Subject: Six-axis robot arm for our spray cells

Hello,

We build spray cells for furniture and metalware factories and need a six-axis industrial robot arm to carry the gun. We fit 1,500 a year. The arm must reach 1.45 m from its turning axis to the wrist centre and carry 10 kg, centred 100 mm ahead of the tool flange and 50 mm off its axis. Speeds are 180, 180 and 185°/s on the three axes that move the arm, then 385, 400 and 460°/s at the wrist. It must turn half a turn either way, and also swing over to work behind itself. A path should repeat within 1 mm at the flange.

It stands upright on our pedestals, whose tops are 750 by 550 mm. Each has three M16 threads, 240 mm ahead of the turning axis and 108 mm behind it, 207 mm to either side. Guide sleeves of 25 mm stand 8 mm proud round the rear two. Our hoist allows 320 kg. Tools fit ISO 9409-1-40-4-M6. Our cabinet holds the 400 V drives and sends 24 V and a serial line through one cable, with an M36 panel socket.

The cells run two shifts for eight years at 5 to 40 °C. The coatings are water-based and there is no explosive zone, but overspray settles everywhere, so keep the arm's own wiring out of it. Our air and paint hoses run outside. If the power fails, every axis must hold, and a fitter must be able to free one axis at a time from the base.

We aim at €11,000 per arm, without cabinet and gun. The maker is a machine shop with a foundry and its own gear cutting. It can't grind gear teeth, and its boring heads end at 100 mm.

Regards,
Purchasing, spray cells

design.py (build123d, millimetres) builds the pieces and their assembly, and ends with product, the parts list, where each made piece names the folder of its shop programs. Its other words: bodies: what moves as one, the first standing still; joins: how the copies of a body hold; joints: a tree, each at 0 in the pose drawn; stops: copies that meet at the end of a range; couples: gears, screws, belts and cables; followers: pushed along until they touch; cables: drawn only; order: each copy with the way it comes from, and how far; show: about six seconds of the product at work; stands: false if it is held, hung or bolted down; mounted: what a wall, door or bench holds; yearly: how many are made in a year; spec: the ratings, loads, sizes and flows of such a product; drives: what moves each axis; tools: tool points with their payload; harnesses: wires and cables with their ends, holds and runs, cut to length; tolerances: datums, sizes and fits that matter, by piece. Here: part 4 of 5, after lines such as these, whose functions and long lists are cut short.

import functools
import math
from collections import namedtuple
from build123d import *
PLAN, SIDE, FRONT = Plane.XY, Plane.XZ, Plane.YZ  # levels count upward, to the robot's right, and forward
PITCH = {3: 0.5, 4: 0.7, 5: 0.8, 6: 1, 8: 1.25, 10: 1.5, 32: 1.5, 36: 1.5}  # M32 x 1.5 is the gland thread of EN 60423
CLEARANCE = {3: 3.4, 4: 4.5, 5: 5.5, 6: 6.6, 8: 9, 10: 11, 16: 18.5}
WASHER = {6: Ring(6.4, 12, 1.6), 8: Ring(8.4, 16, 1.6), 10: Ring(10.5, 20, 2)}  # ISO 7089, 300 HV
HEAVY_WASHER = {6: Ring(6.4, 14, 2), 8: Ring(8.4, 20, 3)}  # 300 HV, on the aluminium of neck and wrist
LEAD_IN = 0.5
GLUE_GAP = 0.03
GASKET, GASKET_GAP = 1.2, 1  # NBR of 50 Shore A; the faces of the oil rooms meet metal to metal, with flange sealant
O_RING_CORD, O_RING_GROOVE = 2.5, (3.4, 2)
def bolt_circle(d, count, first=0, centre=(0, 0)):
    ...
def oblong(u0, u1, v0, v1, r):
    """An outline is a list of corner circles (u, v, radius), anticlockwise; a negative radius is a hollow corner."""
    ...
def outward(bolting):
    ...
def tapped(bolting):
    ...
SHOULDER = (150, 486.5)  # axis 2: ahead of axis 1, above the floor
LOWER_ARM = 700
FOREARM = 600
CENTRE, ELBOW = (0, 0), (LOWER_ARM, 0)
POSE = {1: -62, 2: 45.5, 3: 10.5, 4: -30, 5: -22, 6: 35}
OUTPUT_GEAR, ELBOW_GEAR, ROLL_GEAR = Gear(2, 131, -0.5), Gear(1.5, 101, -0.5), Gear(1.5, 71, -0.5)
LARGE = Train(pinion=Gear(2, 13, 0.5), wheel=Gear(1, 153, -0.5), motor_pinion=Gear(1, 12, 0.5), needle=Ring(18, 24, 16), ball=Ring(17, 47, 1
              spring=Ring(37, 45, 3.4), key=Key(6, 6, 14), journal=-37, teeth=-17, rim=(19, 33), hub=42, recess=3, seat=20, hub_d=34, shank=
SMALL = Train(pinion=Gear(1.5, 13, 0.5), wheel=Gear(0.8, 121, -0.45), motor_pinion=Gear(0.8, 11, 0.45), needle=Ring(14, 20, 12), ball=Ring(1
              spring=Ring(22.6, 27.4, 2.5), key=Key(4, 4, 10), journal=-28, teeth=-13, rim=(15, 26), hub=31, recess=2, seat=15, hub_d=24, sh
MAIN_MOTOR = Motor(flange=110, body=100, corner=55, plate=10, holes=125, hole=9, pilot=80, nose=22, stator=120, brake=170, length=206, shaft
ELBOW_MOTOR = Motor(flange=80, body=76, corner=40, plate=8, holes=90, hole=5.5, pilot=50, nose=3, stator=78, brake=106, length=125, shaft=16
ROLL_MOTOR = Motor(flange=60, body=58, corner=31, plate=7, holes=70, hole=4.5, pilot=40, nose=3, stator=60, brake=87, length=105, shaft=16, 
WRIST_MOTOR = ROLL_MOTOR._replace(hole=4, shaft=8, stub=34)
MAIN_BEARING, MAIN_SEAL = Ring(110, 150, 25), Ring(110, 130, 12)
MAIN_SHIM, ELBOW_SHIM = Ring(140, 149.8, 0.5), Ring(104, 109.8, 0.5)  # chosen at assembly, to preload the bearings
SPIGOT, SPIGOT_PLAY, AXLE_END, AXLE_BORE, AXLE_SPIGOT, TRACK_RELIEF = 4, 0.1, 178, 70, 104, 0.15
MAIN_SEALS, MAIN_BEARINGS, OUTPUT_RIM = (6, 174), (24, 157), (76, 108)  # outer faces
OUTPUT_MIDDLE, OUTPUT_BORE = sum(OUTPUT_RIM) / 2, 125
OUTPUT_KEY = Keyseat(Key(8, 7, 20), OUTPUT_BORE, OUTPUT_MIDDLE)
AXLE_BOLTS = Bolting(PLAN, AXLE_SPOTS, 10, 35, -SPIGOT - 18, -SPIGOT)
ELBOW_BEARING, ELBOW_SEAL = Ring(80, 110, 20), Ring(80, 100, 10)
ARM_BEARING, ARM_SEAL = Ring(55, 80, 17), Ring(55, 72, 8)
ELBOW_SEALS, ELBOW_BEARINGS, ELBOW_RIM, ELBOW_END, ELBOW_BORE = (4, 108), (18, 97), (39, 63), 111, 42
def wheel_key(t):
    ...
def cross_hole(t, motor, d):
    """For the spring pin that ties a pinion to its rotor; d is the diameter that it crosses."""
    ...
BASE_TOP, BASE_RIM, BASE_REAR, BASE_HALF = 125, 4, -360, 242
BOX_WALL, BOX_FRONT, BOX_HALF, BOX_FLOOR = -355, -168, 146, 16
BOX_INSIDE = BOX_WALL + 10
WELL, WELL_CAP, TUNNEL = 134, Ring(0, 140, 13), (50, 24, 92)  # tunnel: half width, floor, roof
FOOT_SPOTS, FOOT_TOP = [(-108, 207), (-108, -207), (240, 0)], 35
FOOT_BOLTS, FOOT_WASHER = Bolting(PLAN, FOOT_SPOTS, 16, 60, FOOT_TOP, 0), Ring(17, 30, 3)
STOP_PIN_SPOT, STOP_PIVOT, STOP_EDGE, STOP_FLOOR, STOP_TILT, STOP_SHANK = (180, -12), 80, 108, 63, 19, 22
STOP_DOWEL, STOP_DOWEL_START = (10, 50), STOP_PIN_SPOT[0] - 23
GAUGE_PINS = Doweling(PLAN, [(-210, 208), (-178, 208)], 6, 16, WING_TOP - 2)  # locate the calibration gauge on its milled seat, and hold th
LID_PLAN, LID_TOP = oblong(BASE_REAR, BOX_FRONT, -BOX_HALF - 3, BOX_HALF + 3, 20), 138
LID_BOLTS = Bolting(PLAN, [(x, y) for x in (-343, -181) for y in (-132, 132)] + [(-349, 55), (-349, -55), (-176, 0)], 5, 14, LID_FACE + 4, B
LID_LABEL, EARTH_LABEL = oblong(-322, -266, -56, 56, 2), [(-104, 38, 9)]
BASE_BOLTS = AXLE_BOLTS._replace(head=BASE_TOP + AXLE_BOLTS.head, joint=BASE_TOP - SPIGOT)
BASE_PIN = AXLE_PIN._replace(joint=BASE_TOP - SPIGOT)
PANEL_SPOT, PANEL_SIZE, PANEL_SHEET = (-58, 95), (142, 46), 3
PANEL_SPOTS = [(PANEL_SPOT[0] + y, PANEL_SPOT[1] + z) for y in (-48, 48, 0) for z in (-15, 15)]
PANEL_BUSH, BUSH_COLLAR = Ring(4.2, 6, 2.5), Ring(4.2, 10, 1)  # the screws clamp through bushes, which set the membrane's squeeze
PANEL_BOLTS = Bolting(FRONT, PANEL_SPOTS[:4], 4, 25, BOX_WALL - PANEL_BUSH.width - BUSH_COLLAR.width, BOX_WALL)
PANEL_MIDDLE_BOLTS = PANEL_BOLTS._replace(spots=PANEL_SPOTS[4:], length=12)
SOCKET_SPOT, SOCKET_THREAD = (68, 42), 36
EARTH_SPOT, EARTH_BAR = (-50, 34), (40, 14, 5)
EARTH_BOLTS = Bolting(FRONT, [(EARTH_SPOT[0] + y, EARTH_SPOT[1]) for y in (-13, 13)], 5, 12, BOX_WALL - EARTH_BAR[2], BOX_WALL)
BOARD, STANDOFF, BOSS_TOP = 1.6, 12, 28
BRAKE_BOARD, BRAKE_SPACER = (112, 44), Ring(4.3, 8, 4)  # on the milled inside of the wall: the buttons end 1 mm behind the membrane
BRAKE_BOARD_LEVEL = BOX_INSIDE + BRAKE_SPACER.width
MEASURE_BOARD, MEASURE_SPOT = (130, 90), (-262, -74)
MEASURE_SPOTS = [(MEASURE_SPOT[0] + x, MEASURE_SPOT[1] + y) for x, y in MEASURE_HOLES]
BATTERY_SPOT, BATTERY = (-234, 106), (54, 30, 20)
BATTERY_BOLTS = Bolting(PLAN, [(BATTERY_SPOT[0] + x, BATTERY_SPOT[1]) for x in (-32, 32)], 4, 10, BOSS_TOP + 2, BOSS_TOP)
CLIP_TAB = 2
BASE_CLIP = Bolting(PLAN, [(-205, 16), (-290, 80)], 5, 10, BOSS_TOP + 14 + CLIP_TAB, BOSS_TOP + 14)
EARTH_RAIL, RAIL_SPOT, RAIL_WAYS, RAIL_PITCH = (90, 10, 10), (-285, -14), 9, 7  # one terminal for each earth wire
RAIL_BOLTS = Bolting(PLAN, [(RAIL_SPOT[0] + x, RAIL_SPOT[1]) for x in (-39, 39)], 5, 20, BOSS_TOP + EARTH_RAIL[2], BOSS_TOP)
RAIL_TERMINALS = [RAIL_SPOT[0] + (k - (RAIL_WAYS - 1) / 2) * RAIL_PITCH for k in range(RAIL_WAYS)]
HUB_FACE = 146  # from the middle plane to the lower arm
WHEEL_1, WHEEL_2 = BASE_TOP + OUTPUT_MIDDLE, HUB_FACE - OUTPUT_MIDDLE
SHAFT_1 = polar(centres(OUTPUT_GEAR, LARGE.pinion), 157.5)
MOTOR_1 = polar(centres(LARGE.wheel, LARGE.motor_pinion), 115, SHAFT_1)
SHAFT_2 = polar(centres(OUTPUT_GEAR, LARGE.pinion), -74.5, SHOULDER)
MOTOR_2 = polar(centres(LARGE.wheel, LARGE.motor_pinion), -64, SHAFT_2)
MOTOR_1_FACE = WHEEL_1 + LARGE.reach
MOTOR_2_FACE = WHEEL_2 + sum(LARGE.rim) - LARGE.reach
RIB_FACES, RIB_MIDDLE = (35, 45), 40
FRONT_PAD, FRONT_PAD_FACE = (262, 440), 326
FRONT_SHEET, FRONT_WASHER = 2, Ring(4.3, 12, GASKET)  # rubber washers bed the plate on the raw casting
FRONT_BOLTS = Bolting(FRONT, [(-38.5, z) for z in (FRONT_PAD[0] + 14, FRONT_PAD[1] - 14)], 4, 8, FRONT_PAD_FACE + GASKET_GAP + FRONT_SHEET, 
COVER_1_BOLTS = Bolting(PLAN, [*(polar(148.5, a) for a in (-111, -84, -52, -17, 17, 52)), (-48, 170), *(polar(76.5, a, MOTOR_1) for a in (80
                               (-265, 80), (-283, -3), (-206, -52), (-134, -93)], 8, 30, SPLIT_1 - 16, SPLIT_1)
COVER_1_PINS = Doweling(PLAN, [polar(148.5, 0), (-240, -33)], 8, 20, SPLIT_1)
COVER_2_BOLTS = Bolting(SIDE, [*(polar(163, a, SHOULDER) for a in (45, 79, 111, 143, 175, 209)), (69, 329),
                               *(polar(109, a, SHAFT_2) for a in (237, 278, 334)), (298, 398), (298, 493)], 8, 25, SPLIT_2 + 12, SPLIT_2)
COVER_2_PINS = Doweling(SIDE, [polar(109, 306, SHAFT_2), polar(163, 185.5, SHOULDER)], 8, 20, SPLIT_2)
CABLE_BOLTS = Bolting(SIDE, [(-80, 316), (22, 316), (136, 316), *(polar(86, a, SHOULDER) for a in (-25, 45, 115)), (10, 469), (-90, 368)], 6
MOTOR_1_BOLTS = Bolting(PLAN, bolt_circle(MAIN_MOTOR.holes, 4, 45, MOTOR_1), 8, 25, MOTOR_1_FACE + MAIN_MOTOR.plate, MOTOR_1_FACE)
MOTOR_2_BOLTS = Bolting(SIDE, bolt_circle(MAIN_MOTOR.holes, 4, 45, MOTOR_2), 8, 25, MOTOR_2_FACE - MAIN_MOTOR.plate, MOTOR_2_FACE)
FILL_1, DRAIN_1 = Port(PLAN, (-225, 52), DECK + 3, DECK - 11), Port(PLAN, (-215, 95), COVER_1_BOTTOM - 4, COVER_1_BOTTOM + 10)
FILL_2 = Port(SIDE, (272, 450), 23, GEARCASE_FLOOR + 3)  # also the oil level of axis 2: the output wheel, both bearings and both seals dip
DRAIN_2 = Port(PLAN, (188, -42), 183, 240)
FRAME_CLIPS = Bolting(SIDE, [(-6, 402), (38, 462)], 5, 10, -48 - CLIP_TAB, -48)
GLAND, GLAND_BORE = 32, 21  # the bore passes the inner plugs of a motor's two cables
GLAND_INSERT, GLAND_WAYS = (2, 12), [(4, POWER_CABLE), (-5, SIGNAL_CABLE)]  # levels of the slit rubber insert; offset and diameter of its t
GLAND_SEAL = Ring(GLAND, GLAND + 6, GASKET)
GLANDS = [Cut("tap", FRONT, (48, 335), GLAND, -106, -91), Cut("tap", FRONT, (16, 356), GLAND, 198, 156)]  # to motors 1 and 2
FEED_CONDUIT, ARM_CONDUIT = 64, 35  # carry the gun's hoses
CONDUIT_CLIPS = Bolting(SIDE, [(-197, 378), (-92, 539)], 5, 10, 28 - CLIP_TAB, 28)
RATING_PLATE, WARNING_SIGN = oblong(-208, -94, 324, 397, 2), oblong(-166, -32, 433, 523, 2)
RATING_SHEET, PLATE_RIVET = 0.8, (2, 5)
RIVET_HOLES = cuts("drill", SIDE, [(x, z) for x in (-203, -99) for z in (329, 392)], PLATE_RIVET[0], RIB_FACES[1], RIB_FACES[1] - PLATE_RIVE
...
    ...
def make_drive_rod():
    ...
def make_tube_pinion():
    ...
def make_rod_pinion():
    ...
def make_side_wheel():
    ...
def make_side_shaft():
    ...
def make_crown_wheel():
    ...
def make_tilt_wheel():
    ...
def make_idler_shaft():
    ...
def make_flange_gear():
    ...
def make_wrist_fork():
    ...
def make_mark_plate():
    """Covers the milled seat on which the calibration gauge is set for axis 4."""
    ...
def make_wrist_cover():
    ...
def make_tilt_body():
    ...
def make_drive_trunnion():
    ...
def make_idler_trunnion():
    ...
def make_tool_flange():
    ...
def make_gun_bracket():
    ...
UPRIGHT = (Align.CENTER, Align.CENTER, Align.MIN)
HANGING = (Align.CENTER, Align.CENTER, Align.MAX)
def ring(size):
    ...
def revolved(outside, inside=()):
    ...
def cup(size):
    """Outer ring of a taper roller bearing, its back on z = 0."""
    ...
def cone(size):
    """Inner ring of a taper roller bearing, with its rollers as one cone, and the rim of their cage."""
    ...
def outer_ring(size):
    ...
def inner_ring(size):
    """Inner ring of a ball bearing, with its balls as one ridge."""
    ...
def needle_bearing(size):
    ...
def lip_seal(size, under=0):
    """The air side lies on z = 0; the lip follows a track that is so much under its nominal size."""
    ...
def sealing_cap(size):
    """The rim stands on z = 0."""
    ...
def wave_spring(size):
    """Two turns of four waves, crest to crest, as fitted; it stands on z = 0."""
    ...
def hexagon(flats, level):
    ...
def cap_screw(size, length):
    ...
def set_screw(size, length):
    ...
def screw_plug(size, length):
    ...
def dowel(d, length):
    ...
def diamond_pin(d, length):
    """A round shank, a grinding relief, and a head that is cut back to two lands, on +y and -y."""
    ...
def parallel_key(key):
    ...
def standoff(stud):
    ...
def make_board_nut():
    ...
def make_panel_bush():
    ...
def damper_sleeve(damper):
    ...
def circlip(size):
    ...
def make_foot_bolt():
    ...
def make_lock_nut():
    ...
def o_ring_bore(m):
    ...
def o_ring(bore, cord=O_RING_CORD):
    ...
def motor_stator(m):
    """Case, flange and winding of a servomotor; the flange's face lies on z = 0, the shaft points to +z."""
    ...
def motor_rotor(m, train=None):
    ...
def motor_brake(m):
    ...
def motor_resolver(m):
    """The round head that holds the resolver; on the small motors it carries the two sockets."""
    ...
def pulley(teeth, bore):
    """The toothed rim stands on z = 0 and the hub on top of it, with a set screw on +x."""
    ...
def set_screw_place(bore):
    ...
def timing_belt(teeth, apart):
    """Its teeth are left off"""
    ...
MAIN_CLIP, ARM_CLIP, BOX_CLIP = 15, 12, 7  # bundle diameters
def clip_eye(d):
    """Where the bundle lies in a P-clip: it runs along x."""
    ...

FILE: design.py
@functools.cache
def p_clip(d):
    with BuildPart() as clip:
        with Locations((0, -6, 0)):
            Box(12, d / 2 + 12, CLIP_TAB, align=(Align.CENTER, Align.MIN, Align.MIN))
        with Locations(clip_eye(d) * Rot(0, 90, 0)):
            Cylinder(d / 2 + CLIP_TAB, 12)
            Cylinder(d / 2, 12, mode=Mode.SUBTRACT)
        Cylinder(CLEARANCE[5] / 2, 3 * CLIP_TAB, mode=Mode.SUBTRACT)
    return clip.part


def make_cable_gland():
    with BuildPart() as gland:
        extrude(hexagon(GLAND + 4, 0), 4)
        Cylinder(GLAND / 2, 14, align=UPRIGHT)
        Cylinder((GLAND - 0.1) / 2, 8, align=HANGING)  # 6g
        Hole(GLAND_BORE / 2)
    return gland.part


def make_gland_insert():
    with BuildPart() as insert:
        with BuildSketch(Plane.XY.offset(GLAND_INSERT[0])):
            Circle(GLAND_BORE / 2)
            for offset, d in GLAND_WAYS:
                with Locations((offset, 0)):
                    Circle(d / 2, mode=Mode.SUBTRACT)
        extrude(amount=GLAND_INSERT[1] - GLAND_INSERT[0])
    return insert.part


FLOOR_SOCKET = 34


def make_floor_socket():
    return revolved([(SOCKET_THREAD, -14), (SOCKET_THREAD, 0), (60, 0), (60, 6), (56, 7), (56, 20), (58, 21), (58, FLOOR_SOCKET - 2), (54, FLOOR_SOCKET)])


def make_earth_terminal():
    with BuildPart() as bar:
        with BuildSketch():
            with Locations(EARTH_SPOT):
                RectangleRounded(*EARTH_BAR[:2], 3)
            with Locations(*EARTH_BOLTS.spots):
                Circle(CLEARANCE[5] / 2, mode=Mode.SUBTRACT)
        extrude(amount=EARTH_BAR[2])
    return bar.part


def make_earth_rail():
    with BuildPart() as rail:
        with Locations(RAIL_SPOT):
            Box(*EARTH_RAIL, align=UPRIGHT)
        with Locations(*RAIL_BOLTS.spots):
            Hole(CLEARANCE[5] / 2)
        with Locations(*((x, RAIL_SPOT[1], EARTH_RAIL[2] / 2) for x in RAIL_TERMINALS)):
            Cylinder(2.5, EARTH_RAIL[2] / 2 + 3, align=UPRIGHT)  # clamping screws
            Cylinder(2, EARTH_RAIL[1], rotation=(90, 0, 0), mode=Mode.SUBTRACT)
    return rail.part


def make_battery():
    with BuildPart() as pack:
        with BuildSketch():
            with Locations(BATTERY_SPOT):
                SlotOverall(BATTERY[0] + 20, 10)
            with Locations(*BATTERY_BOLTS.spots):
                Circle(CLEARANCE[4] / 2, mode=Mode.SUBTRACT)
        extrude(amount=2)
        with Locations(BATTERY_SPOT):
            Box(*BATTERY, align=UPRIGHT)
    return pack.part


def label(corners, thickness):
    with BuildPart() as plate:
        extrude(outline(corners), thickness)
    return plate.part


def make_rating_plate():
    with BuildPart() as plate:
        extrude(outline(RATING_PLATE), RATING_SHEET)
        with Locations(*(cut.spot for cut in RIVET_HOLES)):
            Hole(PLATE_RIVET[0] / 2 + 0.2)
    return plate.part


def make_plate_rivet():
    d, length = PLATE_RIVET
    return revolved([(0.8 * d, -length), (d, 0.5 - length), (d + 0.05, 0), (1.8 * d, 0), (1.6 * d, 0.35 * d), (0.8 * d, 0.65 * d)])


def make_spray_gun():
    """An automatic air spray gun on its manifold, in the flange's coordinates."""
    y, z = GUN_AXIS
    with BuildPart() as gun:
        add(stack(SIDE, [(140, -13, 4), (173, 9, 6), (173, 22, 6), (140, 22, 4)], [(GUN_BOLTS.joint - 24, 0, 2), (GUN_BOLTS.joint, 0, 2)]))
        add(stack(FRONT, oblong(y - 17, y + 17, z - 19, z + 21, 8), [(146, 0, 3), (180, 0, 3)]))
        add(stack(FRONT, [(y, z, 17)], [(112, 0, 4), (140, 0, 1)]))
        add(boss(FRONT, GUN_AXIS, 26, 130, 150, draft=0))
        machine(tapped(GUN_BOLTS))
    return gun.part


def make_gun_knob():
    return revolved([(8, 0), (8, 3), (14, 3), (14, 9), (12, 10)])


def make_air_cap():
    return revolved([(34, 0), (38, 2), (38, 12), (32, 15), (16, 15), (10, 22)])


# ================================================================ places
def meshed(seat, teeth, mate, mate_teeth):
    """The place seat, turned about its z so that its gear meshes with the gear at mate."""
    a, b = Plane(mate), Plane(seat)
    contact = (a.origin + b.origin) / 2 + a.z_dir + b.z_dir
    on_mate, on_seat = (math.degrees(math.atan2(p.Y, p.X)) for p in (a.to_local_coords(contact), b.to_local_coords(contact)))
    sense = math.copysign(1, a.z_dir.cross(contact - a.origin).dot(b.z_dir.cross(contact - b.origin)))
    return seat * Rot(0, 0, math.remainder(on_seat - (180 + sense * on_mate * mate_teeth) / teeth, 360 / teeth))


def lifted(level, way=1):
    return at(PLAN, CENTRE, level, way)


def screws(place, b, washer=0):
    return [place * at(b.plane, spot, b.head + outward(b) * washer, outward(b)) * cap_screw(b.size, b.length) for spot in b.spots]


def washers(place, b, sizes=WASHER):
    """Hardened washers spread the preload of the screws that bear on aluminium and carry a link."""
    return [place * at(b.plane, spot, b.head, outward(b)) * ring(sizes[b.size]) for spot in b.spots]


def dowels(place, d):
    return [place * at(d.plane, spot, d.joint - d.length / 2) * dowel(d.d, d.length) for spot in d.spots]


def round_dowel(place, d):
    """A cover or housing stands on a round dowel at its first spot, and is clocked by a diamond pin at its second"""
    return dowels(place, d)[0]


def diamond_dowel(place, d, way):
    """Its lands lie across the line to the round dowel, so that the distance of the holes may stray; way points along its head."""
    (u0, v0), (u1, v1) = d.spots
    return place * at(d.plane, (u1, v1), d.joint - way * d.length / 2, way, math.degrees(math.atan2(v1 - v0, u1 - u0))) * diamond_pin(d.d, d.length)


def cross_pin_place(n, m):
    t = TRAINS[n]
    return PINIONS[n] * at(FRONT, cross_hole(t, m, m.shaft).spot, -t.pin[1] / 2)


def damper_place(place, centre, damper, side=0):
    """Of the plate, or of the pad on one side of it."""
    return place * at(SIDE, centre, damper.level, 1, damper.angle + side * (damper.half + damper.plate_half) / 2)


FRAME = Location()
BASE = Rot(0, 0, -POSE[1])
LOWER = Pos(SHOULDER[0], 0, SHOULDER[1]) * Rot(0, POSE[2] - 90, 0)
UPPER = LOWER * Pos(LOWER_ARM, 0, 0) * Rot(0, POSE[3] + 90, 0)
FORE = UPPER * Rot(POSE[4], 0, 0)
WRIST = FORE * Pos(FOREARM, 0, 0)
TILT = WRIST * Rot(0, POSE[5], 0)
TOOL = TILT * Rot(POSE[6], 0, 0)

TRAINS = {1: LARGE, 2: LARGE, 3: SMALL, 4: SMALL}
OUTPUTS = {1: OUTPUT_GEAR, 2: OUTPUT_GEAR, 3: ELBOW_GEAR, 4: ROLL_GEAR}
AXLES = {1: BASE * lifted(BASE_TOP), 2: LOWER * at(SIDE, CENTRE, HUB_FACE, -1), 3: LOWER * at(SIDE, ELBOW, HUB_FACE, -1), 4: FORE * FRONT.location}

SHAFT_SEATS = {1: at(PLAN, SHAFT_1, WHEEL_1), 2: at(SIDE, SHAFT_2, WHEEL_2), 3: UPPER * at(SIDE, SHAFT_3, WHEEL_3, -1), 4: UPPER * at(FRONT, SHAFT_4, WHEEL_4, -1)}
SHAFTS = {n: meshed(SHAFT_SEATS[n], t.pinion.teeth, AXLES[n], OUTPUTS[n].teeth) for n, t in TRAINS.items()}
MOTORS = {1: at(PLAN, MOTOR_1, MOTOR_1_FACE, -1, -90), 2: at(SIDE, MOTOR_2, MOTOR_2_FACE, 1, 90),
          3: UPPER * at(SIDE, MOTOR_3, MOTOR_3_FACE, 1, MOTOR_3_TURN), 4: UPPER * at(FRONT, MOTOR_4, MOTOR_4_FACE, 1, MOTOR_4_TURN),
          5: UPPER * at(FRONT, MOTOR_5, BRACKET_FACE), 6: UPPER * at(FRONT, MOTOR_6, BRACKET_FACE)}
PINIONS = {n: meshed(MOTORS[n], t.motor_pinion.teeth, SHAFTS[n], t.wheel.teeth) for n, t in TRAINS.items()}
MAIN_BEARING_PLACES = [AXLES[n] * lifted(level, way) for n in (1, 2) for level, way in zip(MAIN_BEARINGS, (1, -1))]
ARM_BEARING_PLACES = [AXLES[3] * lifted(ELBOW_BEARINGS[1], -1), AXLES[4] * lifted(ROLL_BEARINGS[0], -1), AXLES[4] * lifted(ROLL_BEARINGS[1])]
TUBE_BEARING_PLACES = [AXLES[4] * lifted(level) for level in TUBE_BEARINGS]
OUTPUT_WHEELS = {1: AXLES[1], 2: AXLES[2] * lifted(2 * OUTPUT_MIDDLE, -1)}  # the thin ends of the teeth face the spring

# The left cheek drives axis 5, the right cheek axis 6.
CHEEKS = {5: WRIST * at(SIDE, CENTRE, 0, -1), 6: WRIST * at(SIDE, CENTRE, 0)}
TRUNNIONS = {5: TILT * at(SIDE, CENTRE, 0, -1), 6: TILT * at(SIDE, CENTRE, 0)}
SIDE_LINES = {5: WRIST * at(FRONT, (SIDE_OFFSET, 0), 0), 6: WRIST * at(FRONT, (-SIDE_OFFSET, 0), 0)}
NOSE, FLANGE = TILT * FRONT.location, TOOL * at(FRONT, CENTRE, 0, 1, 90)
IDLER = meshed(TRUNNIONS[6], IDLER_BEVEL.teeth, FLANGE, FLANGE_BEVEL.teeth)
CROWNS = {5: TRUNNIONS[5], 6: IDLER}
SIDE_SHAFTS = {n: meshed(SIDE_LINES[n] * lifted(0, -1), BEVEL_PINION.teeth, CROWNS[n] * lifted(BEVEL_WHEEL.apex), BEVEL_WHEEL.teeth) for n in (5, 6)}
SIDE_WHEELS = {5: SIDE_SHAFTS[5] * lifted(-SIDE_WHEEL_BACK, -1), 6: SIDE_SHAFTS[6] * lifted(-SIDE_WHEEL_BACK - SIDE_WHEEL_LENGTH)}
CENTRE_PINIONS = {n: meshed(UPPER * at(FRONT, CENTRE, TUBE_END), CENTRE_GEAR.teeth, SIDE_WHEELS[n], SIDE_GEAR.teeth) for n in (5, 6)}
SMALL_BALL_PLACES = [SHAFT_SEATS[n] * lifted(SMALL.hub) for n in (3, 4)] + [SIDE_LINES[n] * lifted(SIDE_BEARING_LEVEL) for n in (5, 6)]
TUBE_PULLEY, ROD_PULLEY = CENTRE_PINIONS[5] * lifted(-DRIVE_TUBE.width), UPPER * at(FRONT, CENTRE, BELT_6 + PULLEY_WIDTH, -1)
MOTOR_PULLEYS = [UPPER * at(FRONT, MOTOR_5, BELT_5 + PULLEY_WIDTH, -1, PULLEY_5_TURN), UPPER * at(FRONT, MOTOR_6, BELT_6)]
MAIN_CLIP_PLACES = [BASE * at(PLAN, BASE_CLIP.spots[0], BASE_CLIP.joint, 1, 180), at(SIDE, FRAME_CLIPS.spots[0], FRAME_CLIPS.joint, -1, 80)]
ARM_CLIP_PLACES = [at(SIDE, FRAME_CLIPS.spots[1], FRAME_CLIPS.joint, -1, 35), LOWER * at(SIDE, FOOT_CLIP.spots[0], FOOT_CLIP.joint), LOWER * at(SIDE, MIDDLE_CLIP.spots[0], MIDDLE_CLIP.joint, -1),
                   UPPER * at(SIDE, ROOM_CLIP.spots[0], ROOM_CLIP.joint, -1)]
BOX_CLIP_PLACE = BASE * at(PLAN, BASE_CLIP.spots[1], BASE_CLIP.joint, 1, 180)
CONDUIT_PLACES = [at(SIDE, CONDUIT_CLIPS.spots[0], CONDUIT_CLIPS.joint, -1, 8), at(SIDE, CONDUIT_CLIPS.spots[1], CONDUIT_CLIPS.joint, -1, 172),
                  UPPER * at(SIDE, COVER_CLIP.spots[0], COVER_CLIP.joint, -1, 42)]
STAY_CLIP_PLACE = UPPER * at(FRONT, *STAY_CLIP.spots, STAY_CLIP.joint, -1, 180)
CLIP_PLACES = MAIN_CLIP_PLACES + ARM_CLIP_PLACES + CONDUIT_PLACES + [BOX_CLIP_PLACE, STAY_CLIP_PLACE]
PLUG_PLACES = [place * at(p.plane, p.spot, p.face, p.face - p.end) for place, ports in ((FRAME, (FILL_1, DRAIN_1, FILL_2, DRAIN_2)), (UPPER, ELBOW_PORTS + ROLL_PORTS)) for p in ports]
GLAND_PLACES = [at(FRONT, g.spot, g.start, g.start - g.end, 90) * lifted(GASKET_GAP) for g in GLANDS]
STOP_PIN_PLACE = BASE * at(PLAN, STOP_PIN_SPOT, STOP_PIVOT)
IN_GROOVE = lifted(-O_RING_GROOVE[1] / 2)

if __name__ == "__main__":
    main_axle, output_wheel = make_main_axle(), make_output_wheel()
    large_shaft, large_wheel, large_pinion = make_large_shaft(), make_large_wheel(), make_large_pinion()
    small_shaft, small_wheel, small_pinion = make_small_shaft(), make_small_wheel(), make_small_pinion()
    side_shaft, side_wheel, wrist_cover, main_liner = make_side_shaft(), make_side_wheel(), make_wrist_cover(), make_main_liner()
    cable_gland, board_nut, foot_bolt, panel_bush = make_cable_gland(), make_board_nut(), make_foot_bolt(), make_panel_bush()
    shoulder_pad, elbow_pad, plate_rivet, gland_insert = make_shoulder_damper(), make_elbow_damper(), make_plate_rivet(), make_gland_insert()
    squeeze = (GASKET - GASKET_GAP) / 2
    assembly = Compound(children=[
        BASE * make_base(),  # Base-1
        *[BASE * at(PLAN, s, FOOT_TOP) * ring(FOOT_WASHER) for s in FOOT_SPOTS],  # Foot washer
        *[BASE * at(PLAN, s, FOOT_TOP + FOOT_WASHER.width) * foot_bolt for s in FOOT_SPOTS],  # Foot bolt
        BASE * make_box_lid(),  # Box lid-1
        BASE * lifted(BASE_TOP - squeeze) * make_lid_gasket(),  # Lid gasket-1
        *screws(BASE, LID_BOLTS),  # Lid screw
        BASE * lifted(LID_TOP) * label(LID_LABEL, 0.5),  # Lid label-1
        BASE * at(FRONT, CENTRE, BOX_WALL - 0.5) * label(EARTH_LABEL, 0.5),  # Earth label-1
        BASE * lifted(GAUGE_PINS.joint) * make_gauge_cover(),  # Gauge cover-1
        STOP_PIN_PLACE * make_stop_pin(),  # Stop pin-1
        BASE * at(FRONT, STOP_DOWEL_HOLE.spot, STOP_DOWEL_START) * dowel(STOP_DOWEL[0] - GLUE_GAP, STOP_DOWEL[1]),  # Stop pin dowel-1
        BASE * lifted(BASE_RIM + 2 + WELL_CAP.width, -1) * sealing_cap(WELL_CAP),  # Base cap-1
        BASE * at(FRONT, CENTRE, BOX_WALL - (PANEL_SHEET + PANEL_BUSH.width) / 2) * make_button_cover(),  # Button cover-1
        *[BASE * at(FRONT, s, BOX_WALL, -1) * panel_bush for s in PANEL_SPOTS],  # Button cover bush
        *screws(BASE, PANEL_BOLTS),  # Button cover screw
        *screws(BASE, PANEL_MIDDLE_BOLTS),  # Button cover middle screw
        BASE * at(FRONT, PANEL_SPOT, BRAKE_BOARD_LEVEL + BOARD, -1) * make_brake_board(),  # Brake board-1
        *[BASE * at(FRONT, s, BOX_INSIDE) * ring(BRAKE_SPACER) for s in PANEL_BOLTS.spots],  # Brake board standoff
        BASE * at(PLAN, MEASURE_SPOT, BOSS_TOP + STANDOFF) * make_measurement_board(),  # Measurement board-1
        *[BASE * at(PLAN, s, BOSS_TOP) * standoff(8) for s in MEASURE_SPOTS],  # Board standoff
        *[BASE * at(FRONT, s, BRAKE_BOARD_LEVEL + BOARD) * board_nut for s in PANEL_BOLTS.spots],  # Board nut
        *[BASE * at(PLAN, s, BOSS_TOP + STANDOFF + BOARD) * cap_screw(4, 6) for s in MEASURE_SPOTS],  # Board screw
        BASE * lifted(BOSS_TOP) * make_battery(),  # Battery-1
        *screws(BASE, BATTERY_BOLTS),  # Battery screw
        BASE * at(FRONT, SOCKET_SPOT, BOX_WALL, -1) * make_floor_socket(),  # Floor socket-1
        BASE * at(FRONT, CENTRE, EARTH_BOLTS.head) * make_earth_terminal(),  # Earth terminal-1
        *screws(BASE, EARTH_BOLTS),  # Earth screw
        BASE * lifted(BOSS_TOP) * make_earth_rail(),  # Earth rail-1
        *screws(BASE, RAIL_BOLTS),  # Earth rail screw
        *screws(UPPER, ROOM_BOND), *screws(LOWER, ARM_BOND),  # Bonding screw
        *screws(BASE, BASE_BOLTS),  # Axle screw
        *screws(LOWER, SHOULDER_BOLTS, WASHER[10].width),  # Axle screw
        *washers(LOWER, SHOULDER_BOLTS),  # Axle washer
        *dowels(BASE, BASE_PIN), *dowels(LOWER, SHOULDER_PIN), *[round_dowel(FRAME, pins) for pins in (COVER_1_PINS, COVER_2_PINS)],  # Large dowel
        *[diamond_dowel(FRAME, pins, way) for pins, way in ((COVER_1_PINS, -1), (COVER_2_PINS, 1))],  # Large diamond pin
        FRAME * make_frame(),  # Frame-1
        FRAME * make_bottom_cover(),  # Bottom cover-1
        *screws(FRAME, COVER_1_BOLTS),  # Bottom cover screw
        FRAME * make_shoulder_cover(),  # Shoulder cover-1
        *screws(FRAME, COVER_2_BOLTS),  # Shoulder cover screw
        at(SIDE, SHAFT_2, SHOULDER_PLUG.start - 1) * set_screw(8, 10),  # Shoulder oil plug-1
        *[place * screw_plug(10, 8) for place in PLUG_PLACES],  # Oil plug
        FRAME * make_cable_cover(),  # Cable cover-1
        at(SIDE, CENTRE, CABLE_COVER_FACE - squeeze) * make_cable_cover_gasket(),  # Cable cover gasket-1
        *screws(FRAME, CABLE_BOLTS),  # Cable cover screw
        *[place * lifted(-GASKET_GAP) * ring(GLAND_SEAL) for place in GLAND_PLACES],  # Gland seal
        *[place * cable_gland for place in GLAND_PLACES],  # Cable gland
        *[place * gland_insert for place in GLAND_PLACES],  # Gland insert
        at(SIDE, CENTRE, RIB_FACES[1]) * make_rating_plate(),  # Rating plate-1
        *[at(SIDE, cut.spot, cut.start + RATING_SHEET) * plate_rivet for cut in RIVET_HOLES],  # Plate rivet
        at(SIDE, CENTRE, RIB_FACES[1]) * label(WARNING_SIGN, 0.5),  # Warning sign-1
        *[at(FRONT, s, FRONT_PAD_FACE) * ring(FRONT_WASHER) for s in FRONT_BOLTS.spots],  # Front washer
        at(FRONT, CENTRE, FRONT_PAD_FACE + GASKET_GAP) * make_front_plate(),  # Front plate-1
        *screws(FRAME, FRONT_BOLTS),  # Front plate screw
        *[damper_place(FRAME, SHOULDER, SHOULDER_DAMPER, side) * shoulder_pad for side in (-1, 1)],  # Shoulder damper
        at(SIDE, *SHOULDER_DAMPER_BOLT.spots, SHOULDER_DAMPER_BOLT.joint) * damper_sleeve(SHOULDER_DAMPER),  # Shoulder damper sleeve-1
        damper_place(FRAME, SHOULDER, SHOULDER_DAMPER) * make_shoulder_damper_plate(),  # Shoulder damper plate-1
        at(SIDE, *SHOULDER_DAMPER_BOLT.spots, SHOULDER_DAMPER_BOLT.head, -1) * ring(SHOULDER_DAMPER.washer),  # Shoulder damper washer-1
        *screws(FRAME, SHOULDER_DAMPER_BOLT),  # Shoulder damper screw
        *[AXLES[n] * main_axle for n in (1, 2)],  # Main axle
        *[AXLES[n] * main_liner for n in (1, 2)],  # Main liner
        *[OUTPUT_WHEELS[n] * output_wheel for n in (1, 2)],  # Output wheel
        *[AXLES[n] * key_place(OUTPUT_KEY) * parallel_key(OUTPUT_KEY.key) for n in (1, 2)],  # Output key
        *[AXLES[n] * lifted(MAIN_BEARINGS[0], -1) * ring(MAIN_SHIM) for n in (1, 2)],  # Main shim
        *[place * cup(MAIN_BEARING) for place in MAIN_BEARING_PLACES],  # Main bearing outer ring
        *[place * cone(MAIN_BEARING) for place in MAIN_BEARING_PLACES],  # Main bearing inner ring
        *[AXLES[n] * lifted(level, way) * lip_seal(MAIN_SEAL, TRACK_RELIEF) for n in (1, 2) for level, way in zip(MAIN_SEALS, (1, -1))],  # Main seal
        *[SHAFTS[n] * large_shaft for n in (1, 2)],  # Large shaft
        *[SHAFTS[n] * large_wheel for n in (1, 2)],  # Large wheel
        *[SHAFTS[n] * key_place(wheel_key(LARGE)) * parallel_key(LARGE.key) for n in (1, 2)],  # Large key
        *[SHAFT_SEATS[n] * lifted(LARGE.journal + 0.5) * needle_bearing(LARGE.needle) for n in (1, 2)],  # Large needle bearing
        *[SHAFT_SEATS[n] * lifted(LARGE.hub) * outer_ring(LARGE.ball) for n in (1, 2)],  # Large ball bearing outer ring
        *[SHAFT_SEATS[n] * lifted(LARGE.hub) * inner_ring(LARGE.ball) for n in (1, 2)],  # Large ball bearing inner ring
        *[SHAFT_SEATS[n] * lifted(LARGE.hub + LARGE.ball.width) * wave_spring(LARGE.spring) for n in (1, 2)],  # Large preload spring
        *[PINIONS[n] * large_pinion for n in (1, 2)],  # Large pinion
        *[cross_pin_place(n, MAIN_MOTOR) * dowel(*LARGE.pin) for n in (1, 2)],  # Large cross pin
        *[MOTORS[n] * IN_GROOVE * o_ring(o_ring_bore(MAIN_MOTOR)) for n in (1, 2)],  # Main motor O-ring
        *[MOTORS[n] * motor_stator(MAIN_MOTOR) for n in (1, 2)],  # Main motor stator
        *[PINIONS[n] * motor_rotor(MAIN_MOTOR, LARGE) for n in (1, 2)],  # Main motor rotor
        *[MOTORS[n] * motor_brake(MAIN_MOTOR) for n in (1, 2)],  # Main motor brake
        *[MOTORS[n] * motor_resolver(MAIN_MOTOR) for n in (1, 2)],  # Main motor resolver
        *screws(FRAME, MOTOR_1_BOLTS), *screws(FRAME, MOTOR_2_BOLTS),  # Main motor screw
        LOWER * make_lower_arm(),  # Lower arm-1
        LOWER * at(SIDE, CENTRE, SHOULDER_CAP_FLOOR) * sealing_cap(SHOULDER_CAP),  # Shoulder cap-1
        LOWER * at(SIDE, ELBOW, ELBOW_CAP_FLOOR) * sealing_cap(ELBOW_CAP),  # Elbow cap-1
        LOWER * at(SIDE, ACCESS_SPOT, ARM_FACES[0] - 1 + ACCESS_CAP.width, -1) * sealing_cap(ACCESS_CAP),  # Access cap-1
        *screws(LOWER, ELBOW_BOLTS, WASHER[8].width),  # Elbow axle screw
        *washers(LOWER, ELBOW_BOLTS),  # Elbow axle washer
        *[diamond_dowel(place, pins, 1) for place, pins in ((UPPER, COVER_3_PINS), (UPPER, NECK_PINS), (WRIST, WRIST_PINS))],  # Small diamond pin
        *[round_dowel(place, pins) for place, pins in ((LOWER, ELBOW_PIN), (UPPER, COVER_3_PINS), (UPPER, NECK_PINS), (FORE, TUBE_PIN), (WRIST, WRIST_PINS))],  # Small dowel
        *dowels(BASE, GAUGE_PINS),  # Small dowel
        AXLES[3] * make_elbow_axle(),  # Elbow axle-1
        AXLES[3] * make_elbow_liner(),  # Elbow liner-1
        AXLES[3] * lifted(ELBOW_BEARINGS[0], -1) * ring(ELBOW_SHIM),  # Elbow shim-1
        AXLES[3] * lifted(ELBOW_BEARINGS[0]) * cup(ELBOW_BEARING),  # Elbow bearing outer ring-1
        AXLES[3] * lifted(ELBOW_BEARINGS[0]) * cone(ELBOW_BEARING),  # Elbow bearing inner ring-1
        *[place * cup(ARM_BEARING) for place in ARM_BEARING_PLACES],  # Arm bearing outer ring
        *[place * cone(ARM_BEARING) for place in ARM_BEARING_PLACES],  # Arm bearing inner ring
        AXLES[3] * lifted(ELBOW_SEALS[0]) * lip_seal(ELBOW_SEAL, TRACK_RELIEF),  # Elbow outer seal-1
        AXLES[3] * lifted(ELBOW_SEALS[1], -1) * lip_seal(ARM_SEAL, TRACK_RELIEF),  # Elbow inner seal-1
        UPPER * make_elbow_housing(),  # Elbow housing-1
        UPPER * make_elbow_cover(),  # Elbow cover-1
        *screws(UPPER, COVER_3_BOLTS),  # Elbow cover screw
        *[damper_place(UPPER, CENTRE, ELBOW_DAMPER, side) * elbow_pad for side in (-1, 1)],  # Elbow damper
        UPPER * at(SIDE, *ELBOW_DAMPER_BOLT.spots, ELBOW_DAMPER_BOLT.joint) * damper_sleeve(ELBOW_DAMPER),  # Elbow damper sleeve-1
        damper_place(UPPER, CENTRE, ELBOW_DAMPER) * make_elbow_damper_plate(),  # Elbow damper plate-1
        UPPER * at(SIDE, *ELBOW_DAMPER_BOLT.spots, ELBOW_DAMPER_BOLT.head, -1) * ring(ELBOW_DAMPER.washer),  # Elbow damper washer-1
        *screws(UPPER, ELBOW_DAMPER_BOLT),  # Elbow damper screw
        UPPER * at(SIDE, SERVICE_SPOT, SERVICE_LEVEL) * sealing_cap(SERVICE_CAP),  # Service cap-1
        UPPER * make_motor_cover(),  # Motor cover-1
        UPPER * at(SIDE, CENTRE, MOTOR_COVER_FACE - squeeze) * make_motor_cover_gasket(),  # Motor cover gasket-1
        *screws(UPPER, ROOM_BOLTS),  # Motor cover screw
        *[SHAFTS[n] * small_shaft for n in (3, 4)],  # Small shaft
        *[SHAFTS[n] * small_wheel for n in (3, 4)],  # Small wheel
        *[SHAFTS[n] * key_place(wheel_key(SMALL)) * parallel_key(SMALL.key) for n in (3, 4)],  # Small key
        *[SHAFT_SEATS[n] * lifted(SMALL.journal + 0.5) * needle_bearing(SMALL.needle) for n in (3, 4)],  # Small needle bearing
        *[place * outer_ring(SMALL.ball) for place in SMALL_BALL_PLACES],  # Small ball bearing outer ring
        *[place * inner_ring(SMALL.ball) for place in SMALL_BALL_PLACES],  # Small ball bearing inner ring
        *[SHAFT_SEATS[n] * lifted(SMALL.hub + SMALL.ball.width) * wave_spring(SMALL.spring) for n in (3, 4)],  # Small preload spring
        *[PINIONS[n] * small_pinion for n in (3, 4)],  # Small pinion
        *[cross_pin_place(n, ELBOW_MOTOR) * dowel(*SMALL.pin) for n in (3, 4)],  # Small cross pin
        MOTORS[3] * IN_GROOVE * o_ring(o_ring_bore(ELBOW_MOTOR)),  # Elbow motor O-ring-1
        MOTORS[4] * IN_GROOVE * o_ring(o_ring_bore(ROLL_MOTOR)),  # Roll motor O-ring-1
        MOTORS[3] * motor_stator(ELBOW_MOTOR),  # Elbow motor stator-1
        PINIONS[3] * motor_rotor(ELBOW_MOTOR, SMALL),  # Elbow motor rotor-1
        MOTORS[3] * motor_brake(ELBOW_MOTOR),  # Elbow motor brake-1
        MOTORS[3] * motor_resolver(ELBOW_MOTOR),  # Elbow motor resolver-1
        *screws(UPPER, MOTOR_3_BOLTS),  # Elbow motor screw
        MOTORS[4] * motor_stator(ROLL_MOTOR),  # Roll motor stator-1
        PINIONS[4] * motor_rotor(ROLL_MOTOR, SMALL),  # Roll motor rotor-1
        MOTORS[4] * motor_brake(ROLL_MOTOR),  # Roll motor brake-1
        MOTORS[4] * motor_resolver(ROLL_MOTOR),  # Roll motor resolver-1
        *screws(UPPER, MOTOR_4_BOLTS),  # Roll motor screw
        UPPER * make_motor_bracket(),  # Motor bracket-1
        UPPER * at(SIDE, CENTRE, -BRACKET_SOLE) * make_bracket_shim(),  # Bracket shim-1
        *screws(UPPER, BRACKET_BOLTS),  # Motor bracket screw
        UPPER * make_harness_bracket(),  # Harness bracket-1
        *screws(UPPER, STAY_BOLTS),  # Harness bracket screw
        *[MOTORS[n] * motor_stator(WRIST_MOTOR) for n in (5, 6)],  # Wrist motor stator
        *[MOTORS[n] * Rot(0, 0, turn) * motor_rotor(WRIST_MOTOR) for n, turn in ((5, PULLEY_5_TURN), (6, 0))],  # Wrist motor rotor
        *[MOTORS[n] * motor_brake(WRIST_MOTOR) for n in (5, 6)],  # Wrist motor brake

        *[MOTORS[n] * motor_resolver(WRIST_MOTOR) for n in (5, 6)],  # Wrist motor resolver
        *screws(UPPER, WRIST_MOTOR_BOLTS),  # Wrist motor screw
        MOTOR_PULLEYS[0] * pulley(MOTOR_PULLEY, WRIST_MOTOR.shaft),  # Motor pulley-1
        MOTOR_PULLEYS[1] * pulley(LARGE_PULLEY, WRIST_MOTOR.shaft),  # Large motor pulley-1
        TUBE_PULLEY * pulley(SHAFT_PULLEY, DRIVE_TUBE.outside),  # Tube pulley-1
        ROD_PULLEY * pulley(SHAFT_PULLEY, DRIVE_ROD),  # Rod pulley-1
        *[place * set_screw_place(WRIST_MOTOR.shaft) * set_screw(*SET_SCREW) for place in MOTOR_PULLEYS],  # Pulley set screw
        TUBE_PULLEY * set_screw_place(DRIVE_TUBE.outside) * set_screw(*SET_SCREW),  # Pulley set screw-3
        ROD_PULLEY * set_screw_place(DRIVE_ROD) * set_screw(*SET_SCREW),  # Pulley set screw-4
        UPPER * at(FRONT, CENTRE, BELT_5, 1, MOTOR_5_WAY) * timing_belt(MOTOR_PULLEY, BELT_CENTRES),  # Timing belt-1
        UPPER * at(FRONT, CENTRE, BELT_6, 1, MOTOR_6_WAY) * timing_belt(LARGE_PULLEY, LONG_CENTRES),  # Long timing belt-1
        UPPER * make_neck(),  # Neck-1
        *screws(UPPER, NECK_BOLTS, HEAVY_WASHER[6].width),  # Neck screw
        *washers(UPPER, NECK_BOLTS, HEAVY_WASHER),  # Neck washer
        AXLES[4] * lifted(NECK_END - 1, -1) * lip_seal(ROLL_SEAL),  # Neck seal-1
        AXLES[4] * lifted(PARTITION - TUBE_SEAL.width) * lip_seal(TUBE_SEAL),  # Partition seal-1
        AXLES[4] * make_spindle(),  # Spindle-1
        AXLES[4] * lifted(ROLL_RIM[0] + SPINDLE_SEAL.width + LEAD_IN, -1) * lip_seal(SPINDLE_SEAL),  # Spindle seal-1
        AXLES[4] * make_roll_wheel(),  # Roll wheel-1
        AXLES[4] * key_place(ROLL_KEY) * parallel_key(ROLL_KEY.key),  # Large key-3
        AXLES[4] * lifted(NUT_FACE, -1) * make_lock_nut(),  # Lock nut-1
        FORE * make_forearm_tube(),  # Forearm tube-1
        *screws(FORE, TUBE_BOLTS, WASHER[6].width),  # Forearm screw
        *washers(FORE, TUBE_BOLTS),  # Forearm washer
        AXLES[4] * make_bearing_carrier(),  # Bearing carrier-1
        *[place * outer_ring(TUBE_BEARING) for place in TUBE_BEARING_PLACES],  # Tube bearing outer ring
        *[place * inner_ring(TUBE_BEARING) for place in TUBE_BEARING_PLACES],  # Tube bearing inner ring
        AXLES[4] * lifted(CARRIER_SEAL_LEVEL) * lip_seal(CARRIER_SEAL),  # Carrier seal-1
        TUBE_PULLEY * make_drive_tube(),  # Drive tube-1
        AXLES[4] * lifted(TUBE_BEARINGS[1], -1) * circlip(TUBE_CIRCLIP),  # Tube circlip-1
        AXLES[4] * lifted(BELT_5 + 0.5) * needle_bearing(ROD_NEEDLE),  # Rod needle bearing-1
        CENTRE_PINIONS[5] * make_tube_pinion(),  # Tube pinion-1
        CENTRE_PINIONS[5] * key_place(TUBE_KEY) * parallel_key(TUBE_KEY.key),  # Tube key-1
        UPPER * at(FRONT, CENTRE, ROD_START) * make_drive_rod(),  # Drive rod-1
        CENTRE_PINIONS[6] * make_rod_pinion(),  # Rod pinion-1
        CENTRE_PINIONS[6] * lifted(ROD_TEETH[0], -1) * ring(ROD_WASHER),  # Rod washer-1
        WRIST * at(FRONT, CENTRE, WRIST_POCKET) * outer_ring(ROD_BEARING),  # Rod bearing outer ring-1
        WRIST * at(FRONT, CENTRE, WRIST_POCKET) * inner_ring(ROD_BEARING),  # Rod bearing inner ring-1
        WRIST * make_wrist_fork(),  # Wrist fork-1
        *screws(WRIST, WRIST_BOLTS, HEAVY_WASHER[8].width),  # Wrist screw
        *washers(WRIST, WRIST_BOLTS, HEAVY_WASHER),  # Wrist washer
        *[WRIST * at(PLAN, s, -WRIST_PLUG_LEVEL, -1) * screw_plug(8, 8) for s in WRIST_PLUGS],  # Wrist oil plug
        WRIST * at(SIDE, CENTRE, MARK_BOLTS.joint) * make_mark_plate(),  # Mark plate-1
        *screws(WRIST, MARK_BOLTS),  # Mark screw
        *[CHEEKS[n] * wrist_cover for n in (5, 6)],  # Wrist cover
        *[SIDE_SHAFTS[n] * side_shaft for n in (5, 6)],  # Side shaft
        *[SIDE_WHEELS[n] * side_wheel for n in (5, 6)],  # Side wheel
        *[SIDE_SHAFTS[n] * key_place(SIDE_KEY) * parallel_key(WRIST_KEY) for n in (5, 6)],  # Small key
        *[SIDE_LINES[n] * lifted(SIDE_BEARING_LEVEL, -1) * ring(SIDE_SPACER) for n in (5, 6)],  # Side spacer
        *[SIDE_SHAFTS[n] * lifted(SIDE_BOLT.head, -1) * ring(SIDE_WASHER) for n in (5, 6)],  # Side washer
        *screws(SIDE_SHAFTS[5], SIDE_BOLT), *screws(SIDE_SHAFTS[6], SIDE_BOLT),  # Side screw
        *[SIDE_LINES[n] * lifted(level, -1) * ring(SIDE_SHIM) for level in (SIDE_SEAT_FLOOR, SIDE_BEARING_LEVEL) for n in (5, 6)],  # Side shim
        *[SIDE_LINES[n] * lifted(SIDE_CLIP_LEVEL, -1) * circlip(SIDE_CIRCLIP) for n in (5, 6)],  # Side circlip
        *[SIDE_LINES[n] * lifted(SIDE_NEEDLE_LEVEL) * needle_bearing(SIDE_NEEDLE) for n in (5, 6)],  # Side needle bearing
        CROWNS[5] * make_tilt_wheel(),  # Tilt wheel-1
        CROWNS[6] * make_crown_wheel(),  # Crown wheel-1
        IDLER * key_place(CROWN_KEY) * parallel_key(CROWN_KEY.key),  # Crown key-1
        *[CHEEKS[n] * lifted(CHEEK_FLOOR, -1) * outer_ring(TILT_BEARING) for n in (5, 6)],  # Tilt bearing outer ring
        *[CHEEKS[n] * lifted(CHEEK_FLOOR, -1) * inner_ring(TILT_BEARING) for n in (5, 6)],  # Tilt bearing inner ring
        *[CHEEKS[n] * lifted(FORK_HALF + 1) * lip_seal(TILT_SEAL) for n in (5, 6)],  # Tilt seal
        TILT * make_tilt_body(),  # Tilt body-1
        TRUNNIONS[5] * make_drive_trunnion(),  # Drive trunnion-1
        *dowels(TRUNNIONS[5], TRUNNION_PINS), *dowels(TRUNNIONS[5], TILT_WHEEL_PINS), *dowels(TRUNNIONS[6], TRUNNION_PINS),  # Trunnion dowel
        *[TRUNNIONS[n] * lifted(TRUNNION_IN + RING_GLAND - TRUNNION_RING[1] / 2) * o_ring(*TRUNNION_RING) for n in (5, 6)],  # Trunnion O-ring
        *[TRUNNIONS[n] * lifted(CHEEK_FLOOR) * ring(TILT_SHIM) for n in (5, 6)],  # Tilt shim
        TRUNNIONS[6] * make_idler_trunnion(),  # Idler trunnion-1
        *screws(TRUNNIONS[5], TILT_WHEEL_BOLTS),  # Tilt wheel screw
        *screws(TRUNNIONS[6], TRUNNION_BOLTS),  # Trunnion screw
        IDLER * make_idler_shaft(),  # Idler shaft-1
        *[IDLER * lifted(level) * needle_bearing(IDLER_NEEDLE) for level in (TRUNNION_IN + 0.5, IDLER_FACE - 0.5 - IDLER_NEEDLE.width)],  # Idler needle bearing
        *[IDLER * lifted(level, way) * ring(IDLER_WASHER) for level, way in ((TRUNNION_IN - IDLER_GAP, 1), (CROWN_HUB[0] - IDLER_SHIM.width, -1))],  # Idler washer
        IDLER * lifted(CROWN_HUB[0], -1) * ring(IDLER_SHIM),  # Idler shim-1
        NOSE * lifted(TILT_CAP_LEVEL + TILT_CAP.width, -1) * sealing_cap(TILT_CAP),  # Tilt cap-1
        NOSE * lifted(FLANGE_BEARINGS[0]) * outer_ring(GEAR_BEARING),  # Gear bearing outer ring-1
        NOSE * lifted(FLANGE_BEARINGS[0]) * inner_ring(GEAR_BEARING),  # Gear bearing inner ring-1
        NOSE * lifted(FLANGE_BEARINGS[1]) * outer_ring(FLANGE_BEARING),  # Flange bearing outer ring-1
        NOSE * lifted(FLANGE_BEARINGS[1]) * inner_ring(FLANGE_BEARING),  # Flange bearing inner ring-1
        NOSE * lifted(TILT_NOSE_END - 1, -1) * lip_seal(FLANGE_SEAL),  # Flange seal-1
        FLANGE * make_tool_flange(),  # Tool flange-1
        FLANGE * make_flange_gear(),  # Flange gear-1
        FLANGE * key_place(FLANGE_KEY) * parallel_key(FLANGE_KEY.key),  # Flange key-1
        FLANGE * lifted(FLANGE_GEAR_HUB) * ring(BEVEL_SHIM),  # Bevel shim-1
        FLANGE * lifted(FLANGE_BEARINGS[1], -1) * ring(FLANGE_SPACER),  # Flange spacer-1
        FLANGE * lifted(FLANGE_GEAR_BOLT.head) * ring(FLANGE_WASHER),  # Flange washer-1
        *screws(FLANGE, FLANGE_GEAR_BOLT),  # Flange gear screw
        TOOL * make_gun_bracket(),  # Gun bracket-1
        *screws(FLANGE, TOOL_BOLTS),  # Tool screw
        TOOL * make_spray_gun(),  # Spray gun-1
        TOOL * at(FRONT, GUN_AXIS, 180) * make_air_cap(),  # Air cap-1
        TOOL * at(SIDE, GUN_KNOB, GUN_BOLTS.joint) * make_gun_knob(),  # Gun knob-1
        *screws(TOOL, GUN_BOLTS),  # Gun screw
        *[place * p_clip(MAIN_CLIP) for place in MAIN_CLIP_PLACES],  # Main clip
        *[place * p_clip(ARM_CLIP) for place in [*ARM_CLIP_PLACES, STAY_CLIP_PLACE]],  # Arm clip
        BOX_CLIP_PLACE * p_clip(BOX_CLIP),  # Box clip-1
        CONDUIT_PLACES[0] * p_clip(FEED_CONDUIT),  # Feed conduit clip-1
        *[place * p_clip(ARM_CONDUIT) for place in CONDUIT_PLACES[1:]],  # Arm conduit clip
        *[place * lifted(CLIP_TAB) * cap_screw(5, 10) for place in CLIP_PLACES],  # Clip screw
    ])


# ================================================================ product
ORANGE, STEEL, BLACK_RUBBER = "#d9823c paint", "steel", "black rubber"
IRON, ALLOY, GEAR_STEEL, SHAFT_STEEL, SHEET_STEEL = "ductile iron", "aluminium A356", "case-hardening steel 16MnCr5", "alloy steel 42CrMo4", "mild steel S235"
# The shaft steel is bought quenched and tempered. Screws of links, axles and dampers are class 12.9; only the screws in LOCKED take threadlocker.
MADE = [
    (IRON, ORANGE, ["Base", "Frame", "Bottom cover", "Shoulder cover", "Tilt body"]),
    (ALLOY, ORANGE, ["Box lid", "Cable cover", "Lower arm", "Elbow housing", "Elbow cover", "Motor cover", "Neck", "Forearm tube", "Wrist fork"]),
    (GEAR_STEEL, STEEL, ["Output wheel", "Large shaft", "Large wheel", "Large pinion", "Small shaft", "Small wheel", "Small pinion", "Elbow axle", "Roll wheel",
                         "Tube pinion", "Rod pinion", "Side wheel", "Side shaft", "Tilt wheel", "Crown wheel", "Idler shaft", "Flange gear"]),
    (SHAFT_STEEL, STEEL, ["Main axle", "Spindle", "Drive trunnion", "Idler trunnion", "Tool flange", "Drive tube"]), (SHAFT_STEEL, ORANGE, ["Stop pin"]),
    ("hardened shaft steel", STEEL, ["Drive rod"]),
    ("aluminium 6061-T6", ORANGE, ["Wrist cover"]), ("aluminium 6061-T6", "aluminium", ["Bearing carrier"]),
    (SHEET_STEEL, ORANGE, ["Shoulder damper plate", "Elbow damper plate", "Mark plate"]), (SHEET_STEEL, "zinc steel", ["Motor bracket", "Harness bracket", "Bracket shim", "Front plate"]),
    ("aluminium 5052-H32", "aluminium", ["Gun bracket"]),
    ("rubber NBR", BLACK_RUBBER, ["Lid gasket", "Cable cover gasket", "Motor cover gasket", "Button cover"]),
    ("acetal (POM)", "black plastic", ["Gauge cover", "Main liner", "Elbow liner"]),
    ("rubber NBR", "#cfc58e rubber", ["Shoulder damper", "Elbow damper"]),
    ("FR4", "green plastic", ["Measurement board", "Brake board"])]
SCREWS = {"Lid screw": LID_BOLTS, "Button cover screw": PANEL_BOLTS, "Button cover middle screw": PANEL_MIDDLE_BOLTS, "Battery screw": BATTERY_BOLTS, "Earth screw": EARTH_BOLTS,
          "Earth rail screw": RAIL_BOLTS, "Front plate screw": FRONT_BOLTS, "Tilt wheel screw": TILT_WHEEL_BOLTS, "Harness bracket screw": STAY_BOLTS,
          "Bonding screw": ARM_BOND, "Axle screw": AXLE_BOLTS, "Bottom cover screw": COVER_1_BOLTS, "Shoulder cover screw": COVER_2_BOLTS, "Cable cover screw": CABLE_BOLTS,
          "Shoulder damper screw": SHOULDER_DAMPER_BOLT, "Main motor screw": MOTOR_1_BOLTS, "Elbow axle screw": ELBOW_BOLTS, "Elbow cover screw": COVER_3_BOLTS,
          "Elbow damper screw": ELBOW_DAMPER_BOLT, "Motor cover screw": ROOM_BOLTS, "Elbow motor screw": MOTOR_3_BOLTS, "Roll motor screw": MOTOR_4_BOLTS,
          "Motor bracket screw": BRACKET_BOLTS, "Wrist motor screw": WRIST_MOTOR_BOLTS, "Neck screw": NECK_BOLTS, "Forearm screw": TUBE_BOLTS, "Wrist screw": WRIST_BOLTS,
          "Side screw": SIDE_BOLT, "Mark screw": MARK_BOLTS, "Trunnion screw": TRUNNION_BOLTS, "Flange gear screw": FLANGE_GEAR_BOLT, "Tool screw": TOOL_BOLTS, "Gun screw": GUN_BOLTS, "Clip screw": BASE_CLIP}
GLAND_NAME = "brass cable gland M32 x 1.5, IP68, with a slit two-hole insert"
PAINTED_OVER = ["Lid screw", "Bottom cover screw", "Shoulder cover screw", "Elbow cover screw", "Elbow damper screw", "Neck screw", "Wrist screw", "Mark screw"]
LOCKED = ["Side screw", "Flange gear screw"]  # short screws in the ends of shafts that reverse; bought precoated, DIN 267-27


def copies(name, *numbers):
    return [f"{name}-{n}" for n in numbers]


def screw_set(name, which=1):
    count = len(SCREWS[name].spots)
    return copies(name, *range((which - 1) * count + 1, which * count + 1))


def washer_set(name):
    return [screw.replace("screw", "washer") for screw in screw_set(f"{name} screw")]


def rings(bearing, n=1):
    return [f"{bearing} outer ring-{n}", f"{bearing} inner ring-{n}"]


def point(place, x=0, y=0, z=0):
    return [round(c, 3) for c in (place * Pos(x, y, z)).position]


def direction(place, x=0, y=0, z=1):
    return [round(c, 6) for c in (place * Pos(x, y, z)).position - place.position]


def thread(d, start, end, male=False, pitch=None):
    return {"male": male, "d": d, "pitch": pitch or PITCH[d], "from": list(start), "to": list(end)}


def stud(d, length, pitch=None):
    return thread(d, (0, 0, 0), (0, 0, -length), True, pitch)


def bought(name, finish=STEEL, material=STEEL, **more):
    return {"bought": name, "finish": finish, "material": material, **more}


def sized(name, size, *look, **more):
    return bought(f"{name} " + " x ".join(f"{s:g}" for s in size if s), *look, **more)


def bearing(piece, name, size, grams):
    return {f"{piece} {part} ring": sized(name, size, grams=round(share * grams)) for part, share in (("outer", 0.3), ("inner", 0.7))}


def servomotor(piece, rating, grams, m):
    name = f"AC servomotor {rating} with 24 V holding brake and resolver"
    parts = {f"{piece} {part}": bought(name, finish, grams=round(share * grams))
             for part, finish, share in (("stator", "black paint", 0.52), ("rotor", STEEL, 0.23), ("brake", "black paint", 0.18), ("resolver", "black paint", 0.07))}
    if m.hole in PITCH:
        parts[f"{piece} stator"]["threads"] = [thread(m.hole, (*s, 0), (*s, -m.plate)) for s in bolt_circle(m.holes, 4, 45)]
    return parts


def timing_pulley(teeth, bore):
    return bought(f"timing pulley HTD 3M, {teeth} teeth, bore {bore}", "aluminium", "aluminium",
                  threads=[thread(SET_SCREW[0], (bore / 2, 0, SET_SCREW_LEVEL), (bore / 2 + SET_SCREW[1], 0, SET_SCREW_LEVEL))])


PIECES = {
    **{name: {"folder": name.lower().replace(" ", "_"), "material": material, "finish": finish} for material, finish, names in MADE for name in names},
    **{name: {"bought": f"ISO4762 M{b.size}x{b.length}" + (" with thread lock" if name in LOCKED else ""), "finish": ORANGE if name in PAINTED_OVER else "zinc steel"} for name, b in SCREWS.items()},
    "Board screw": {"bought": "ISO4762 M4x6"}, "Board nut": {"bought": "ISO4032 M4"}, "Pulley set screw": {"bought": "ISO4026 M4x5"}, "Shoulder oil plug": {"bought": "ISO4026 M8x10", "finish": ORANGE},
    "Foot bolt": bought("hexagon foundation bolt M16x60 8.8, drawn down to the mounting face"), "Foot washer": {"bought": "ISO7089 M16"},
    "Large dowel": {"bought": "ISO2338 8x20"}, "Small dowel": {"bought": "ISO2338 6x16"}, "Trunnion dowel": {"bought": "ISO2338 4x12"},
    **{f"{name} diamond pin": sized("hardened diamond locating pin, shank r6, head g6,", (pins.d, pins.length)) for name, pins in (("Large", COVER_1_PINS), ("Small", COVER_3_PINS))},
    **{f"{name} washer": sized("hardened washer, 300 HV,", size) for name, size in (
        ("Axle", WASHER[10]), ("Elbow axle", WASHER[8]), ("Forearm", WASHER[6]), ("Shoulder damper", SHOULDER_DAMPER.washer))},
    **{f"{name} washer": sized("hardened washer, 300 HV,", size, ORANGE) for name, size in (("Elbow damper", ELBOW_DAMPER.washer), ("Neck", HEAVY_WASHER[6]), ("Wrist", HEAVY_WASHER[8]))},
    "Trunnion O-ring": bought("ORING {}x{}".format(*TRUNNION_RING), BLACK_RUBBER, "rubber NBR"),
    "Stop pin dowel": sized("hardened pull dowel, slip fit,", STOP_DOWEL),
    **{f"{name} cross pin": sized("coiled spring pin", t.pin, STEEL, "spring steel") for name, t in (("Large", LARGE), ("Small", SMALL))},
    **{f"{name} motor O-ring": bought(f"ORING {o_ring_bore(m)}x{O_RING_CORD}", BLACK_RUBBER, "rubber NBR") for name, m in (("Main", MAIN_MOTOR), ("Elbow", ELBOW_MOTOR), ("Roll", ROLL_MOTOR))},
    **{f"{name} shim": sized("shim ring", size) for name, size in (("Main", MAIN_SHIM), ("Elbow", ELBOW_SHIM), ("Side", SIDE_SHIM), ("Tilt", TILT_SHIM), ("Idler", IDLER_SHIM), ("Bevel", BEVEL_SHIM))},
    **{name: sized("steel spacer sleeve", size) for name, size in (("Shoulder damper sleeve", SHOULDER_DAMPER.sleeve), ("Elbow damper sleeve", ELBOW_DAMPER.sleeve))},
    "Flange spacer": sized("ground steel spacer sleeve, length graded in steps of 0.01,", FLANGE_SPACER),
    "Button cover bush": sized("compression limiter with collar,", PANEL_BUSH, "blackened steel"),
    "Oil plug": bought("screw plug M10 with sealing collar", ORANGE, threads=[stud(10, 8)]), "Wrist oil plug": bought("screw plug M8 with sealing collar", ORANGE, threads=[stud(8, 8)]),
    **servomotor("Main motor", "400 V 1.5 kW 4.8 Nm, oil-tight hollow shaft end in a bearing nose for 2 kN,", 7500, MAIN_MOTOR), **servomotor("Elbow motor", "400 V 750 W 2.4 Nm, oil-tight hollow shaft end,", 2900, ELBOW_MOTOR),
    **servomotor("Roll motor", "400 V 200 W 0.64 Nm, oil-tight hollow shaft end,", 1300, ROLL_MOTOR), **servomotor("Wrist motor", "400 V 200 W 0.64 Nm", 1300, WRIST_MOTOR),
    **bearing("Main bearing", "taper roller bearing 32922,", MAIN_BEARING, 1250), **bearing("Elbow bearing", "taper roller bearing 32916,", ELBOW_BEARING, 550),
    **bearing("Arm bearing", "taper roller bearing 32911,", ARM_BEARING, 280), **bearing("Large ball bearing", "shielded ball bearing 6303-2Z, greased,", LARGE.ball, 115),
    **bearing("Small ball bearing", "ball bearing 6001,", SMALL.ball, 22), **bearing("Tube bearing", "sealed ball bearing 6002, clearance C4,", TUBE_BEARING, 30),
    **bearing("Rod bearing", "sealed ball bearing 627,", ROD_BEARING, 12), **bearing("Tilt bearing", "ball bearing 6808,", TILT_BEARING, 33),
    **bearing("Flange bearing", "ball bearing 6804,", FLANGE_BEARING, 18), **bearing("Gear bearing", "ball bearing 6904,", GEAR_BEARING, 37),
    **{f"{name} needle bearing": sized("needle roller bush, drawn cup to ISO 3245,", size)
       for name, size in (("Large", LARGE.needle), ("Small", SMALL.needle), ("Side", SIDE_NEEDLE), ("Idler", IDLER_NEEDLE))},
    "Rod needle bearing": sized("needle roller bush with a lip seal, drawn cup,", ROD_NEEDLE),
    **{f"{name} seal": sized("rotary shaft seal, NBR,", size, BLACK_RUBBER, "rubber NBR") for name, size in (
        ("Main", MAIN_SEAL), ("Elbow outer", ELBOW_SEAL), ("Elbow inner", ARM_SEAL), ("Neck", ROLL_SEAL), ("Partition", TUBE_SEAL), ("Carrier", CARRIER_SEAL),
        ("Spindle", SPINDLE_SEAL), ("Tilt", TILT_SEAL), ("Flange", FLANGE_SEAL))},
    **{f"{name} cap": sized("end cap VK, NBR on a steel insert,", size, finish, "rubber NBR") for name, size, finish in (
        ("Base", WELL_CAP, BLACK_RUBBER), ("Shoulder", SHOULDER_CAP, ORANGE), ("Elbow", ELBOW_CAP, ORANGE), ("Access", ACCESS_CAP, ORANGE),
        ("Service", SERVICE_CAP, BLACK_RUBBER), ("Tilt", TILT_CAP, ORANGE))},
    **{f"{name} key": sized("parallel key DIN 6885 A", key) for name, key in (("Output", OUTPUT_KEY.key), ("Large", LARGE.key), ("Small", SMALL.key), ("Tube", TUBE_KEY.key), ("Crown", CROWN_KEY.key), ("Flange", FLANGE_KEY.key))},
